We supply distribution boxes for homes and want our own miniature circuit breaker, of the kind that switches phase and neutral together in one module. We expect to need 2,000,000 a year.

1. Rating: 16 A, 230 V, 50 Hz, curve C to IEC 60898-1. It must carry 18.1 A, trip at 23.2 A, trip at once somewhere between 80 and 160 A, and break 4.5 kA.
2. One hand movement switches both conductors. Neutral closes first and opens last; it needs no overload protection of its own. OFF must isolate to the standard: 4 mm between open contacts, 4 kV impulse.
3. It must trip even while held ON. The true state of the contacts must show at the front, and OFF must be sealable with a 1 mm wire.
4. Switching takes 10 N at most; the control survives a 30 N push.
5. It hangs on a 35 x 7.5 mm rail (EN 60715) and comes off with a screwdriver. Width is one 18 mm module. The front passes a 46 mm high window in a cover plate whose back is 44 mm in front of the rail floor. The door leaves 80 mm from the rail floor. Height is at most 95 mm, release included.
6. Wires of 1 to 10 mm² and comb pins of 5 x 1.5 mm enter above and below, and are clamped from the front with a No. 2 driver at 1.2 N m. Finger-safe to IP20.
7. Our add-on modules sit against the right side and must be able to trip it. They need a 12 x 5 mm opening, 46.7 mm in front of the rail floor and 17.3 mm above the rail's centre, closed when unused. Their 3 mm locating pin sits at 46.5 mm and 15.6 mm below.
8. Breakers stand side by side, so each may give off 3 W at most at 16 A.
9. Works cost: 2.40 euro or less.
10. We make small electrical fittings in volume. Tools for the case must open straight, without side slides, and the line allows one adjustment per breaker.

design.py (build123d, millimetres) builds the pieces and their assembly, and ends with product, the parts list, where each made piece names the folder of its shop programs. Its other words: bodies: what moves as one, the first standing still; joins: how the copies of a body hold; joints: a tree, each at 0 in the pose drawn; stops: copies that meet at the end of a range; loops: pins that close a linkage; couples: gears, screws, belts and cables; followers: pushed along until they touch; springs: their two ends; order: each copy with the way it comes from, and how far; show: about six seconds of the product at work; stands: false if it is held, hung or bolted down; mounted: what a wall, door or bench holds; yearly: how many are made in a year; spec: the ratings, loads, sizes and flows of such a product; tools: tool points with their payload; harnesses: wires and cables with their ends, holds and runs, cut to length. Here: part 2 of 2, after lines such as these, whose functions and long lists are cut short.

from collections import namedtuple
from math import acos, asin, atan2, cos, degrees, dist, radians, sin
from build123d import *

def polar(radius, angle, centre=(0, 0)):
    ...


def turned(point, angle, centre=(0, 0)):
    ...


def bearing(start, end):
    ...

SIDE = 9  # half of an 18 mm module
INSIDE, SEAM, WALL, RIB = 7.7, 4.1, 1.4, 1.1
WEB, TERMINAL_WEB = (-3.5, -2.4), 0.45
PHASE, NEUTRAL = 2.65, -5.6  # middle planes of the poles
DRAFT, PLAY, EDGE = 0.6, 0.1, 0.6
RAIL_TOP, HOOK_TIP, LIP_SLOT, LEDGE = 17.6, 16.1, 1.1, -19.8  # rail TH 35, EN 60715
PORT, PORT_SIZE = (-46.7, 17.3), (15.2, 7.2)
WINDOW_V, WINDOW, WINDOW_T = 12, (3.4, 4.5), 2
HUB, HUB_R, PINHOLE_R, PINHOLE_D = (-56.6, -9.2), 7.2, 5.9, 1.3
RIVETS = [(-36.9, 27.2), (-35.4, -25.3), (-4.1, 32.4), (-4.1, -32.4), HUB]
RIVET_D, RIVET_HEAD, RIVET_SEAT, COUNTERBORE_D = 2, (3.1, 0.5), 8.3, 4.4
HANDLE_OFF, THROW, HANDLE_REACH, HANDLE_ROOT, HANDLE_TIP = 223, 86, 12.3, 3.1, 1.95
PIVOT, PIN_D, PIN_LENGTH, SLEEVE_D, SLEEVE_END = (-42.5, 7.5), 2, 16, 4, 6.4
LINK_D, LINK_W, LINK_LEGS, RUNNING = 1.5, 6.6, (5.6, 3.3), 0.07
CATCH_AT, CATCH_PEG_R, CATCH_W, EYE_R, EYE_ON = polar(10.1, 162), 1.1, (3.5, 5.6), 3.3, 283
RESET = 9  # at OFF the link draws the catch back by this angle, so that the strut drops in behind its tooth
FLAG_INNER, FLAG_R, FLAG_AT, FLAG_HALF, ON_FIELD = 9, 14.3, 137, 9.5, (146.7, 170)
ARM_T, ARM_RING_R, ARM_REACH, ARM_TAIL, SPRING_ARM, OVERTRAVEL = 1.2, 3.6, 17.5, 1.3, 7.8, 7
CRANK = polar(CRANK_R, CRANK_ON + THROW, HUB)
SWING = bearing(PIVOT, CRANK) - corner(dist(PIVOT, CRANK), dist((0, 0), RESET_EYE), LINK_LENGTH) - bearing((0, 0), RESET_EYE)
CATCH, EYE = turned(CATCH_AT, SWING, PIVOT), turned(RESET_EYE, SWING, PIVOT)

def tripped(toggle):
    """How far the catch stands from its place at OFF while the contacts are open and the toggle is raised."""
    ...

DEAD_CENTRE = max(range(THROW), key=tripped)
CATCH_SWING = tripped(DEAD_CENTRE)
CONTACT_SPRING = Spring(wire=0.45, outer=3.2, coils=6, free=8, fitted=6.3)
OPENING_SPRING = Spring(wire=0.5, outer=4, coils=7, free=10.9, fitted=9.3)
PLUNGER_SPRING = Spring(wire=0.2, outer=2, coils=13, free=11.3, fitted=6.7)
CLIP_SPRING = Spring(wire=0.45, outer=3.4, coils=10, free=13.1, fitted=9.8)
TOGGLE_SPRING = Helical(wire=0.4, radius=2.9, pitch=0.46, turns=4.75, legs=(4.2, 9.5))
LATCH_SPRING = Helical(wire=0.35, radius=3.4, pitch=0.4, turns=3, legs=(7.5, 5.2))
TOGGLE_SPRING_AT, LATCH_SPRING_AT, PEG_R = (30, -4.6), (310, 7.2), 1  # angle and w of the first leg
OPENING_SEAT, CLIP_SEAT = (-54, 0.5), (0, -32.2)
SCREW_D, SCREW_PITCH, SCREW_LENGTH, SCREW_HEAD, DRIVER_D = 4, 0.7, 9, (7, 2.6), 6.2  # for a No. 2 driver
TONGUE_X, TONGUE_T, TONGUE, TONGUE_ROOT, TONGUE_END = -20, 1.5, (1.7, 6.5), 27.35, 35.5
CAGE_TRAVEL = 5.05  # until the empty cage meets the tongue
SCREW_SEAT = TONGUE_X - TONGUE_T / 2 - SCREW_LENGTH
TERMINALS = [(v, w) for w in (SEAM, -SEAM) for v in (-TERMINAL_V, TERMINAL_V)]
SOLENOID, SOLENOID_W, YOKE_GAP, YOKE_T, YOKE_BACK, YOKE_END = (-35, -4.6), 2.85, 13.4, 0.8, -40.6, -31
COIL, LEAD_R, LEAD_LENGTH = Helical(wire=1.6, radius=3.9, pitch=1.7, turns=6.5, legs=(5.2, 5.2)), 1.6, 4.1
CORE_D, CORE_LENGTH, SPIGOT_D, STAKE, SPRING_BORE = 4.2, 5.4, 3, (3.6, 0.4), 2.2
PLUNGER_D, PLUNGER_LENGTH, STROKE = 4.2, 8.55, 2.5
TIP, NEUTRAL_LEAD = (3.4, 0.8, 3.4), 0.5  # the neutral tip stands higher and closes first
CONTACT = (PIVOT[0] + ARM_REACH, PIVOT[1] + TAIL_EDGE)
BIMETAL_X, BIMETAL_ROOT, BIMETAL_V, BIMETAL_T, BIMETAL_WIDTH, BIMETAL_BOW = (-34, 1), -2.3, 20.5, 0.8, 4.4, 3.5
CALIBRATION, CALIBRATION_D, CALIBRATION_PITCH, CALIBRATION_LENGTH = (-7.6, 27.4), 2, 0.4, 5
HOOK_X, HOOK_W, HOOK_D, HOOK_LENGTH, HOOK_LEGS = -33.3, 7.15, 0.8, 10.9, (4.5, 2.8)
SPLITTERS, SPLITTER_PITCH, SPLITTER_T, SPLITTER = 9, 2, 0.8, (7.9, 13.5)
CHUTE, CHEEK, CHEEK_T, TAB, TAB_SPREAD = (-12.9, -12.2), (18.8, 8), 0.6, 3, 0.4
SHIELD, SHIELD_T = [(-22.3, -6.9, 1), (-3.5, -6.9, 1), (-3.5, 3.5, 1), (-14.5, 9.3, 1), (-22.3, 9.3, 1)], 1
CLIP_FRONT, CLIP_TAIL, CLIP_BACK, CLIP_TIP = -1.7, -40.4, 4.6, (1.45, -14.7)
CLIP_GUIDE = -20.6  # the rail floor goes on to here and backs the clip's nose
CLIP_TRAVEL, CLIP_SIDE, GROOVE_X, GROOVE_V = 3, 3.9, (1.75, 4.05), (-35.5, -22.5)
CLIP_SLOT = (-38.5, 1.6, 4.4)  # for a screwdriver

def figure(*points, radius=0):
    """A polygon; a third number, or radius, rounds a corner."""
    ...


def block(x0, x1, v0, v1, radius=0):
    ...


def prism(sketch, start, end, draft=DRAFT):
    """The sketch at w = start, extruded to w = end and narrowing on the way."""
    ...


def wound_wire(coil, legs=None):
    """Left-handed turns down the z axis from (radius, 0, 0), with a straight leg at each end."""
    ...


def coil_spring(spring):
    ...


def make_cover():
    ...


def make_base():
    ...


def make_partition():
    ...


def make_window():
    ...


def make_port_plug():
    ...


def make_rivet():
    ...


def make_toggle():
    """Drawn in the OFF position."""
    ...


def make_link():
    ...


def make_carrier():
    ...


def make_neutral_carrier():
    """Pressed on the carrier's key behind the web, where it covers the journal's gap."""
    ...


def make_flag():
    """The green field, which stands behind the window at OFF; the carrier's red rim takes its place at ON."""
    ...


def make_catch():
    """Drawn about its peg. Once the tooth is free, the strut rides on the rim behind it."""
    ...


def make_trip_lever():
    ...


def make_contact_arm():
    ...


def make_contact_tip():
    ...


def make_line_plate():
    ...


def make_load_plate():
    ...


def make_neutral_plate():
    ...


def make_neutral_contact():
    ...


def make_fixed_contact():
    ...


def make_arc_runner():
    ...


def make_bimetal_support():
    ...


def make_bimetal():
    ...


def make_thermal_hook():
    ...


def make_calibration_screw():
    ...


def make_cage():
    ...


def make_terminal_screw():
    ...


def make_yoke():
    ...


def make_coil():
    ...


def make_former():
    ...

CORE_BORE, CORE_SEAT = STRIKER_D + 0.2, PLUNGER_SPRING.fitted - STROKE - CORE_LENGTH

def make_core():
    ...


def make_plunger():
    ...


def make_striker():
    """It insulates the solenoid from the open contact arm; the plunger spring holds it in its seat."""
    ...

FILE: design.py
def splitter_outline(spread):
    """Half of it is mirrored; the tabs are straight as punched, and spread over the cheeks after stacking."""
    x, y, tab = SPLITTER[0] / 2, SPLITTER[1] / 2, TAB / 2
    cheek, tip = x + CHEEK_T, x + CHEEK_T + 0.4
    end = [(cheek, -tab), (cheek, -tab - spread), (tip, -tab - spread), (tip, -1), (cheek, 0), (tip, 1), (tip, tab + spread),
           (cheek, tab + spread), (cheek, tab)] if spread else [(tip, -tab), (tip, tab)]
    half = [(x, -y, 0.5), (x, -tab), *end, (x, tab), (x, y, 0.5), (2.2, y, 0.5)]
    return [*half, (0, 0.5, 0.5), *[(-px, *rest) for px, *rest in reversed(half)]]


def make_splitter_plate(spread=TAB_SPREAD):
    with BuildPart() as part:
        with BuildSketch():
            add(figure(*splitter_outline(spread)))
        extrude(amount=SPLITTER_T / 2, both=True)
    return part.part


SPLITTER_X = [(i - (SPLITTERS - 1) / 2) * SPLITTER_PITCH for i in range(SPLITTERS)]
CHEEK_SLOT = (SPLITTER_T + 0.05, TAB + 0.05)


def make_chute_cheek():
    with BuildPart() as part:
        with BuildSketch():
            Rectangle(*CHEEK)
            with Locations([(x, 0) for x in SPLITTER_X]):
                Rectangle(*CHEEK_SLOT, mode=Mode.SUBTRACT)
        extrude(amount=CHEEK_T)
    return part.part


def make_arc_shield():
    with BuildPart() as part:
        with BuildSketch():
            add(figure(*SHIELD))
        extrude(amount=SHIELD_T)
    return part.part


def make_rail_clip():
    x, v = CLIP_SEAT
    top, foot = v + CLIP_SPRING.fitted, v - WALL - PLAY
    # The spring presses this seat on the lower lip of rail TH 35 (EN 60715), which holds the clip 0.6 off its stop
    lip_seat = [(0.05, -17.2), (LIP_SLOT, -16.75)]
    profile = figure((0.05, CLIP_GUIDE - 0.15), *lip_seat, (*CLIP_TIP, 0.3), (CLIP_BACK, -17.9), (CLIP_BACK, -35.2, 0.5), (0.4, -35.2), (0.4, CLIP_TAIL + 0.8),
                     (-0.5, CLIP_TAIL), (CLIP_FRONT, CLIP_TAIL, 0.4), (CLIP_FRONT, foot), (1.9, foot), (1.9, top), (CLIP_FRONT, top),
                     (CLIP_FRONT, CLIP_GUIDE - 0.15))
    wing = block(GROOVE_X[0] + 0.15, GROOVE_X[1] - 0.15, GROOVE_V[0] + CLIP_TRAVEL + 0.03, GROOVE_V[1] - 0.03)
    with BuildPart() as part:
        for side in 1, -1:
            add(prism(profile, 0, side * CLIP_SIDE))
            add(prism(wing, side * (CLIP_SIDE - 1), side * (CLIP_SIDE + 2), 0))
            add(prism(figure((2.7, -21.6), (5, -21.6), (5, -17), (3.8, -18.2), (2.7, -18.2)), side * CLIP_SIDE, side * 1.5, 0), mode=Mode.SUBTRACT)
        with Locations(Plane((x, top, 0), z_dir=(0, 1, 0))):  # centres the spring
            Cylinder(CLIP_SPRING.outer / 2 - CLIP_SPRING.wire - PLAY, 3)
        with Locations((0, CLIP_SLOT[0], 0)):
            Box(6, *CLIP_SLOT[1:], mode=Mode.SUBTRACT)
    return part.part


def make_contact_spring():
    return coil_spring(CONTACT_SPRING)


def make_opening_spring():
    return coil_spring(OPENING_SPRING)


def make_plunger_spring():
    return coil_spring(PLUNGER_SPRING)


def make_clip_spring():
    return coil_spring(CLIP_SPRING)


def make_toggle_spring():
    return wound_wire(TOGGLE_SPRING)


def make_latch_spring():
    return wound_wire(LATCH_SPRING)


def make_pivot_pin():
    with BuildPart() as part:
        Cylinder(PIN_D / 2, PIN_LENGTH, align=(Align.CENTER, Align.CENTER, Align.MIN))
        chamfer(part.edges().filter_by(GeomType.CIRCLE), 0.2)
    return part.part


# Places in the product
CASE = Location((0, 0, -CLIP_TAIL), (90, 0, 0))
UP, DOWN, FORE, AFT, RIGHT, LEFT = [0, 0, 1], [0, 0, -1], [-1, 0, 0], [1, 0, 0], [0, -1, 0], [0, 1, 0]


def place(at, w=0, angle=0):
    return CASE * Location((*at, w), (0, 0, angle))


def point(at, w=0):
    return [at[0], -w, at[1] - CLIP_TAIL]


ALONG_X, ALONG_V = Rot(Y=90), Rot(X=-90)
MAGNET = place(SOLENOID, SOLENOID_W) * ALONG_V * Rot(Z=90)
PLUNGER_TOP = -CORE_LENGTH - STROKE
ARM_REST = SWING - OVERTRAVEL
CONTACT_SEAT, CONTACT_TAIL = [turned((-ARM_TAIL - x, SPRING_ARM), ARM_REST, PIVOT) for x in (CONTACT_SPRING.fitted, 0)]
HOOK_TOP = (HOOK_X, BIMETAL_V + BIMETAL_T + HOOK_D / 2)

if __name__ == "__main__":
    rivet, cage, screw, splitter = make_rivet(), make_cage(), make_terminal_screw(), make_splitter_plate()
    arm, tip, contact_spring, cheek, shield = make_contact_arm(), make_contact_tip(), make_contact_spring(), make_chute_cheek(), make_arc_shield()
    assembly = Compound(children=[
        CASE * make_partition(),  # Partition-1
        CASE * make_cover(),  # Cover-1
        CASE * make_base(),  # Base-1
        *[place(at, RIVET_SEAT) * rivet for at in RIVETS],  # Rivet
        place(PORT, SIDE) * make_port_plug(),  # Port plug-1
        place((0, 0), SEAM - WINDOW[1] / 2) * make_window(),  # Window-1
        CASE * make_rail_clip(),  # Rail clip-1
        place(CLIP_SEAT) * ALONG_V * make_clip_spring(),  # Clip spring-1
        place(HUB) * make_toggle(),  # Toggle-1
        place(HUB, TOGGLE_SPRING_AT[1], TOGGLE_SPRING_AT[0]) * make_toggle_spring(),  # Toggle spring-1
        place(CRANK, LINK_W, bearing(CRANK, EYE)) * make_link(),  # Link-1
        place(PIVOT, -PIN_LENGTH / 2) * make_pivot_pin(),  # Pivot pin-1
        place(PIVOT, 0, SWING) * make_carrier(),  # Carrier-1
        place(PIVOT, 0, SWING) * make_neutral_carrier(),  # Neutral carrier-1
        place(PIVOT, 0, SWING + FLAG_AT) * make_flag(),  # Flag-1
        place(CATCH, 0, SWING - RESET) * make_catch(),  # Catch-1
        place(PIVOT, 0, SWING) * make_trip_lever(),  # Trip lever-1
        place(PIVOT, LATCH_SPRING_AT[1], LATCH_SPRING_AT[0] + SWING) * make_latch_spring(),  # Latch spring-1
        place(OPENING_SEAT) * ALONG_X * make_opening_spring(),  # Opening spring-1
        *[place(PIVOT, w, ARM_REST) * arm for w in (PHASE, NEUTRAL)],  # Contact arm
        *[place(CONTACT_SEAT, w, ARM_REST) * ALONG_X * contact_spring for w in (PHASE, NEUTRAL)],  # Contact spring
        *[place((CONTACT[0], CONTACT[1] + lead), w) * tip for w, lead in ((PHASE, 0), (NEUTRAL, NEUTRAL_LEAD))],  # Contact tip
        CASE * make_fixed_contact(),  # Fixed contact-1
        CASE * make_neutral_contact(),  # Neutral contact-1
        CASE * make_line_plate(),  # Line plate-1
        CASE * make_load_plate(),  # Load plate-1
        CASE * make_neutral_plate(),  # Neutral plate-1
        *[place((TONGUE_X, v), w) * Rot(X=-90 if v > 0 else 90) * cage for v, w in TERMINALS],  # Cage
        *[place((SCREW_SEAT, v), w, 180) * ALONG_X * screw for v, w in TERMINALS],  # Terminal screw
        CASE * make_yoke(),  # Yoke-1
        MAGNET * make_core(),  # Core-1
        MAGNET * make_former(),  # Former-1
        MAGNET * Pos(Z=(COIL.pitch * COIL.turns - YOKE_GAP) / 2) * make_coil(),  # Coil-1
        MAGNET * Pos(Z=PLUNGER_TOP) * make_plunger(),  # Plunger-1
        place(polar(PLUNGER_TOP, 90, SOLENOID), SOLENOID_W) * make_striker(),  # Striker-1
        MAGNET * Pos(Z=PLUNGER_TOP) * make_plunger_spring(),  # Plunger spring-1
        CASE * make_bimetal(),  # Bimetal-1
        CASE * make_bimetal_support(),  # Bimetal support-1
        place(HOOK_TOP, HOOK_W, -90) * make_thermal_hook(),  # Thermal hook-1
        place(CALIBRATION, SEAM) * ALONG_V * make_calibration_screw(),  # Calibration screw-1
        CASE * make_arc_runner(),  # Arc runner-1
        *[place((CHUTE[0] + x, CHUTE[1]), PHASE) * ALONG_X * splitter for x in SPLITTER_X],  # Splitter plate
        *[place(CHUTE, w) * cheek for w in (PHASE - SPLITTER[0] / 2 - CHEEK_T, PHASE + SPLITTER[0] / 2)],  # Chute cheek
        *[place((0, 0), w) * shield for w in (WEB[1], INSIDE - SHIELD_T)],  # Arc shield
    ])


def made(name, material, finish, **more):
    return {name: {"folder": name.lower().replace(" ", "_"), "material": material, "finish": finish, **more}}


def copies(name, count):
    return [f"{name}-{i + 1}" for i in range(count)]


def put(names, way, travel=25):
    return {"put": names if isinstance(names, list) else [names], "from": way, "travel": travel}


def group(name, first, *steps):
    return {"group": name, "steps": [{"put": [first]}, *steps]}


def terminal(n):
    return put(f"Cage-{n}", DOWN if n % 2 else UP, 12), put(f"Terminal screw-{n}", FORE, 12)


def hinge(name, on, at, limits=None, **more):
    return {"name": name, "type": "hinge", "on": on, "moves": name, "at": point(at), "axis": RIGHT, **({"range": limits} if limits else {}), **more}


def slide(name, at, axis, travel, **more):
    return {"name": name, "type": "slide", "on": "case", "moves": name, "at": at, "axis": axis, "range": [0, travel], **more}


def stops(joint, mover, *ends):
    return [{"joint": joint, "at": at, "between": [mover, other]} for at, other in ends]


def torsion(copy, spring, start, centre, bodies):
    angle, w = start
    first = turned((spring.radius, -spring.legs[0]), angle, centre)
    last = turned((spring.radius, spring.legs[1]), angle + 360 * spring.turns, centre)
    return {"copy": copy, "from": [bodies[0], point(first, w)], "to": [bodies[1], point(last, w - spring.pitch * spring.turns)]}


def braid(name, net, arm, plate, under, w, length, colour):
    """Fine copper strands, welded on the back of a contact arm and under a plate before either goes into the case."""
    x, v = polar(1, ARM_REST + 50)
    ends = {"arm": {"on": arm, "by": "weld", "at": point(turned((5.8, 2.3), ARM_REST, PIVOT), w), "out": [x, 0, v]},
            "plate": {"on": plate, "by": "weld", "at": point((under[0], under[1] - 1.2), w), "out": [-1, 0, -0.2]}}
    return {"name": name, "after": arm, "ends": ends, "runs": [["arm", length, "plate"]],
            "wires": [[net, "arm.1", "plate.1", f"AWG14 flex PTFE {colour}", AMPS]]}


AMPS = 16
CASING = "PA6-GF30 V0"
WHITE, BLUE = "#e0dfdf plastic", "#0e4fc4 plastic"
PLATES = ["Line plate-1", "Load plate-1", "Neutral contact-1", "Neutral plate-1"]
SCREW_TURNS = 360 * CAGE_TRAVEL / SCREW_PITCH
ON = {"toggle": THROW, "catch": RESET}
# The catch gives way and the contacts open under the raised toggle, which then falls and resets it
TRIP = [({"toggle": angle, "catch": tripped(angle)}, 0.4 if angle == THROW else 0.1) for angle in (THROW, DEAD_CENTRE, 45, 20, 0)]

product = {
    "name": "1P+N miniature circuit breaker",
    "yearly": 2000000,
    "pieces": {
        **made("Partition", CASING, WHITE), **made("Cover", CASING, WHITE), **made("Base", CASING, WHITE),
        **made("Rivet", "cold-heading steel C10C", "zinc steel", set=True),
        **made("Port plug", "PP V0", "#6a778a plastic"), **made("Window", "PC V0", "clear"),
        **made("Rail clip", "acetal (POM)", BLUE), **made("Toggle", CASING, BLUE),
        **made("Link", "stainless steel 304", "stainless steel"),  # hard-drawn wire
        **made("Carrier", "PBT-GF30 V0", "#c0281e plastic"), **made("Neutral carrier", "PBT-GF30 V0", "#c0281e plastic"),
        **made("Flag", "PBT-GF30 V0", "#1e9a46 plastic"), **made("Catch", "PBT-GF30 V0", "white plastic"), **made("Trip lever", "PBT-GF30 V0", "black plastic"),
        **made("Contact arm", "copper ETP", "silver"), **made("Contact tip", "silver contact AgSnO2", "silver"),
        **made("Fixed contact", "copper ETP", "copper"), **made("Neutral contact", "brass C260", "tin"),
        **made("Line plate", "brass C260", "tin"), **made("Load plate", "brass C260", "tin"), **made("Neutral plate", "brass C260", "tin"),
        **made("Cage", "steel DC01", "zinc steel", threads=[{"male": False, "d": SCREW_D, "pitch": SCREW_PITCH, "from": [-3.25, 0, 0], "to": [-1.1, 0, 0]}]),
        **made("Terminal screw", "bolt steel 23MnB4", "zinc steel",
               threads=[{"male": True, "d": SCREW_D, "pitch": SCREW_PITCH, "from": [0, 0, -SCREW_PITCH], "to": [0, 0, -SCREW_LENGTH]}]),
        **made("Yoke", "steel DC01", "zinc steel"), **made("Core", "cold-heading steel C10C", "zinc steel", set=True),
        **made("Former", "PBT-GF30 V0", "white plastic"),
        **made("Coil", "copper ETP", "copper"),
        **made("Plunger", "cold-heading steel C10C", "zinc steel"), **made("Striker", "PBT-GF30 V0", "white plastic"),
        **made("Bimetal", "bimetal strip steel", "steel", flexible=True),  # stabilised at 300 C once it is brazed
        **made("Bimetal support", "steel DC01", "copper",
               threads=[{"male": False, "d": CALIBRATION_D, "pitch": CALIBRATION_PITCH,
                         "from": [CALIBRATION[0], 22.4, SEAM], "to": [CALIBRATION[0], 24.1, SEAM]}]),
        **made("Thermal hook", "stainless steel 304", "stainless steel"), **made("Arc runner", "steel DC01", "copper"),
        **made("Splitter plate", "steel DC01", "nickel", set=True), **made("Chute cheek", "vulcanised fibre", "#8a3a30 plastic"),
        **made("Arc shield", "ceramic steatite", "white ceramic"),
        **{k: v for name in ("Toggle", "Latch", "Opening", "Contact", "Plunger", "Clip")
           for k, v in made(f"{name} spring", "spring steel", "steel").items()},
        "Pivot pin": {"bought": f"ISO2338 {PIN_D}x{PIN_LENGTH}"},
        "Calibration screw": {"bought": f"ISO4762 M{CALIBRATION_D}x{CALIBRATION_LENGTH}"},
    },
    "bodies": {
        "case": ["Partition-1"], "toggle": ["Toggle-1"], "link": ["Link-1"], "carrier": ["Carrier-1", "Neutral carrier-1", "Flag-1"],
        "catch": ["Catch-1"], "trip": ["Trip lever-1"],
        "phase arm": ["Contact arm-1"], "neutral arm": ["Contact arm-2"], "plunger": ["Plunger-1", "Striker-1"], "clip": ["Rail clip-1"],
        "bimetal": ["Bimetal-1", "Thermal hook-1"],
        **{f"screw {n}": [f"Terminal screw-{n}"] for n in range(1, 5)}, **{f"cage {n}": [f"Cage-{n}"] for n in range(1, 5)},
    },
    "joins": [
        *[[rivet, "Base-1", "stake"] for rivet in copies("Rivet", 5)],
        *[[plate, cheek, "stake"] for plate in copies("Splitter plate", SPLITTERS) for cheek in copies("Chute cheek", 2)],
        ["Port plug-1", "Cover-1", "snap"], ["Core-1", "Yoke-1", "stake"], ["Bimetal-1", "Thermal hook-1", "weld"],
        ["Neutral carrier-1", "Carrier-1", "press"], ["Flag-1", "Carrier-1", "press"], ["Arc shield-2", "Cover-1", "glue"],
        # These are brazed one by one with silver solder, between electrodes
        ["Coil-1", "Line plate-1", "solder"], ["Coil-1", "Fixed contact-1", "solder"],
        ["Contact tip-1", "Fixed contact-1", "solder"], ["Contact tip-2", "Neutral contact-1", "solder"],
        ["Bimetal-1", "Bimetal support-1", "solder"], ["Bimetal-1", "Arc runner-1", "solder"], ["Load plate-1", "Bimetal support-1", "solder"],
        ["Calibration screw-1", "Bimetal support-1", "glue"],  # locking lacquer on its thread
    ],
    "joints": [
        {**hinge("toggle", "case", HUB, [0, THROW], after={"catch": 0}), "axis": LEFT},
        hinge("link", "toggle", CRANK), hinge("carrier", "case", PIVOT, [-SWING - 5, 0]),
        hinge("catch", "carrier", CATCH, [0, CATCH_SWING], after={"toggle": DEAD_CENTRE, "bimetal": BIMETAL_BOW}),
        hinge("trip", "carrier", PIVOT, [0, 20]),
        hinge("phase arm", "carrier", PIVOT, [0, 14]), hinge("neutral arm", "carrier", PIVOT, [0, 14]),
        slide("plunger", point(SOLENOID, SOLENOID_W), UP, STROKE, after=ON),
        {**hinge("bimetal", "case", (BIMETAL_ROOT, BIMETAL_V + BIMETAL_T), [0, BIMETAL_BOW], flexes="Bimetal-1", holds_by="load", after=ON), "axis": LEFT},
        slide("clip", point(CLIP_SEAT), DOWN, CLIP_TRAVEL),
        *[{**hinge(f"screw {n}", "case", (0, 0), [0, SCREW_TURNS]), "at": point((SCREW_SEAT, v), w), "axis": AFT} for n, (v, w) in enumerate(TERMINALS, 1)],
        *[slide(f"cage {n}", point((TONGUE_X, v), w), FORE, CAGE_TRAVEL) for n, (v, w) in enumerate(TERMINALS, 1)],
    ],
    "loops": [{"between": ["link", "catch"], "at": point(EYE, sum(CATCH_W) / 2), "axis": RIGHT}],
    "couples": [{"follows": f"cage {n}", "drive": f"screw {n}", "ratio": SCREW_PITCH / 360, "between": [f"Cage-{n}", f"Terminal screw-{n}"]}
                for n in range(1, 5)],
    "followers": [
        {"joint": "trip", "between": ["Trip lever-1", "Striker-1", "Thermal hook-1", "Catch-1"], "toward": -1},
        {"joint": "phase arm", "between": ["Contact arm-1", "Contact tip-1", "Trip lever-1"], "toward": -1},
        {"joint": "neutral arm", "between": ["Contact arm-2", "Contact tip-2"], "toward": -1},
    ],
    "stops": [
        *stops("toggle", "Toggle-1", (0, "Partition-1"), (THROW, "Partition-1")),
        *stops("carrier", "Carrier-1", (0, "Partition-1")),
        *stops("plunger", "Plunger-1", (0, "Partition-1"), (STROKE, "Core-1")),
        *stops("clip", "Rail clip-1", (0, "Cover-1"), (CLIP_TRAVEL, "Cover-1")),
        *[s for n, plate in enumerate(PLATES, 1) for s in stops(f"cage {n}", f"Cage-{n}", (0, "Partition-1"), (CAGE_TRAVEL, plate))],
    ],
    "springs": [
        torsion("Toggle spring-1", TOGGLE_SPRING, TOGGLE_SPRING_AT, HUB, ("toggle", "case")),
        torsion("Latch spring-1", LATCH_SPRING, (LATCH_SPRING_AT[0] + SWING, LATCH_SPRING_AT[1]), PIVOT, ("carrier", "trip")),
        {"copy": "Opening spring-1", "from": ["case", point(OPENING_SEAT)], "to": ["carrier", point(polar(OPENING_SPRING.fitted, 0, OPENING_SEAT))]},
        {"copy": "Contact spring-1", "from": ["carrier", point(CONTACT_SEAT, PHASE)], "to": ["phase arm", point(CONTACT_TAIL, PHASE)]},
        {"copy": "Contact spring-2", "from": ["carrier", point(CONTACT_SEAT, NEUTRAL)], "to": ["neutral arm", point(CONTACT_TAIL, NEUTRAL)]},
        {"copy": "Plunger spring-1", "from": ["plunger", point(polar(PLUNGER_TOP, 90, SOLENOID), SOLENOID_W)],
         "to": ["case", point(polar(CORE_SEAT, 90, SOLENOID), SOLENOID_W)]},
        {"copy": "Clip spring-1", "from": ["case", point(CLIP_SEAT)], "to": ["clip", point(polar(CLIP_SPRING.fitted, 90, CLIP_SEAT))]},
    ],
    "harnesses": [
        braid("Phase braid", "L", "Contact arm-1", "Bimetal-1", (-26.5, BIMETAL_V), PHASE + 0.1, 13.4, "brown"),
        braid("Neutral braid", "N", "Contact arm-2", "Neutral plate-1", (-25, 22 - TONGUE_T / 2), NEUTRAL, 14.2, "blue"),
    ],
    "order": [
        group("chute", "Chute cheek-1", put(copies("Splitter plate", SPLITTERS), RIGHT), put("Chute cheek-2", RIGHT)),
        group("plunger", "Plunger-1", put("Striker-1", UP), put("Plunger spring-1", UP)),
        group("magnet", "Fixed contact-1", put("Contact tip-1", UP), put("Coil-1", FORE), put("Line plate-1", AFT),
              put("Yoke-1", FORE), put("Core-1", DOWN), put("Former-1", DOWN), put("@plunger", DOWN, 35), *terminal(1)),
        group("thermal", "Bimetal-1", put("Bimetal support-1", UP), put("Arc runner-1", DOWN), put("Load plate-1", FORE),
              put("Contact arm-1", DOWN), put("Thermal hook-1", RIGHT), put("Calibration screw-1", UP), *terminal(2)),
        group("neutral in", "Neutral contact-1", put("Contact tip-2", UP), *terminal(3)),
        group("neutral out", "Neutral plate-1", put("Contact arm-2", DOWN), *terminal(4)),
        group("carrier", "Carrier-1", put("Flag-1", LEFT)), group("cover", "Cover-1", put("Arc shield-2", LEFT)),
        {"put": ["Partition-1"]},
        *[put(name, RIGHT) for name in ("Arc shield-1", "@carrier", "Toggle-1")],
        *[put(name, LEFT) for name in ("Neutral carrier-1", "Pivot pin-1", "@neutral in", "@neutral out", "Contact spring-2", "Toggle spring-1", "Base-1")],
        *[put(name, RIGHT) for name in ("@chute", "@magnet", "Opening spring-1", "@thermal", "Contact spring-1", "Catch-1", "Trip lever-1",
                                       "Latch spring-1", "Window-1", "Link-1", "Rail clip-1", "Clip spring-1", "@cover")],
        put(copies("Rivet", 5), RIGHT), put("Port plug-1", RIGHT),
    ],
    "show": [{"move": move, "seconds": seconds} for move, seconds in (
        (ON, 1), ({"plunger": STROKE}, 0.3), *TRIP, ({"plunger": 0}, 0.1),  # a short circuit
        (ON, 0.8), ({"bimetal": BIMETAL_BOW}, 0.7), *TRIP, ({"bimetal": 0}, 0.2),  # an overload
        ({"clip": CLIP_TRAVEL, "screw 2": SCREW_TURNS}, 0.7), ({"clip": 0, "screw 2": 0}, 0.7))],
    "stands": False, "mounted": ["Partition-1"],
    "spec": {"volts": 230, "amps": AMPS, "hz": 50, "ka": 4.5, "bil_kv": 4, "watts_lost": 2.5, "ip": 20, "size": [73, 18, 79],
             "mates": [["Partition-1", "DIN foot", point((0, 0)), FORE], ["Cage-1", "comb terminal"]],
             "swap": {"pull": FORE, "grip": "Cover-1", "release": "clip", "live": False, "tools": True},
             "work": [{"drive": "toggle", "by": "finger", "out": "carrier", "travel": round(SWING)}],
             "loads": [{"joint": "toggle", "newtons": 30}, {"joint": "screw 1", "newton_metres": 1.2}]},
}
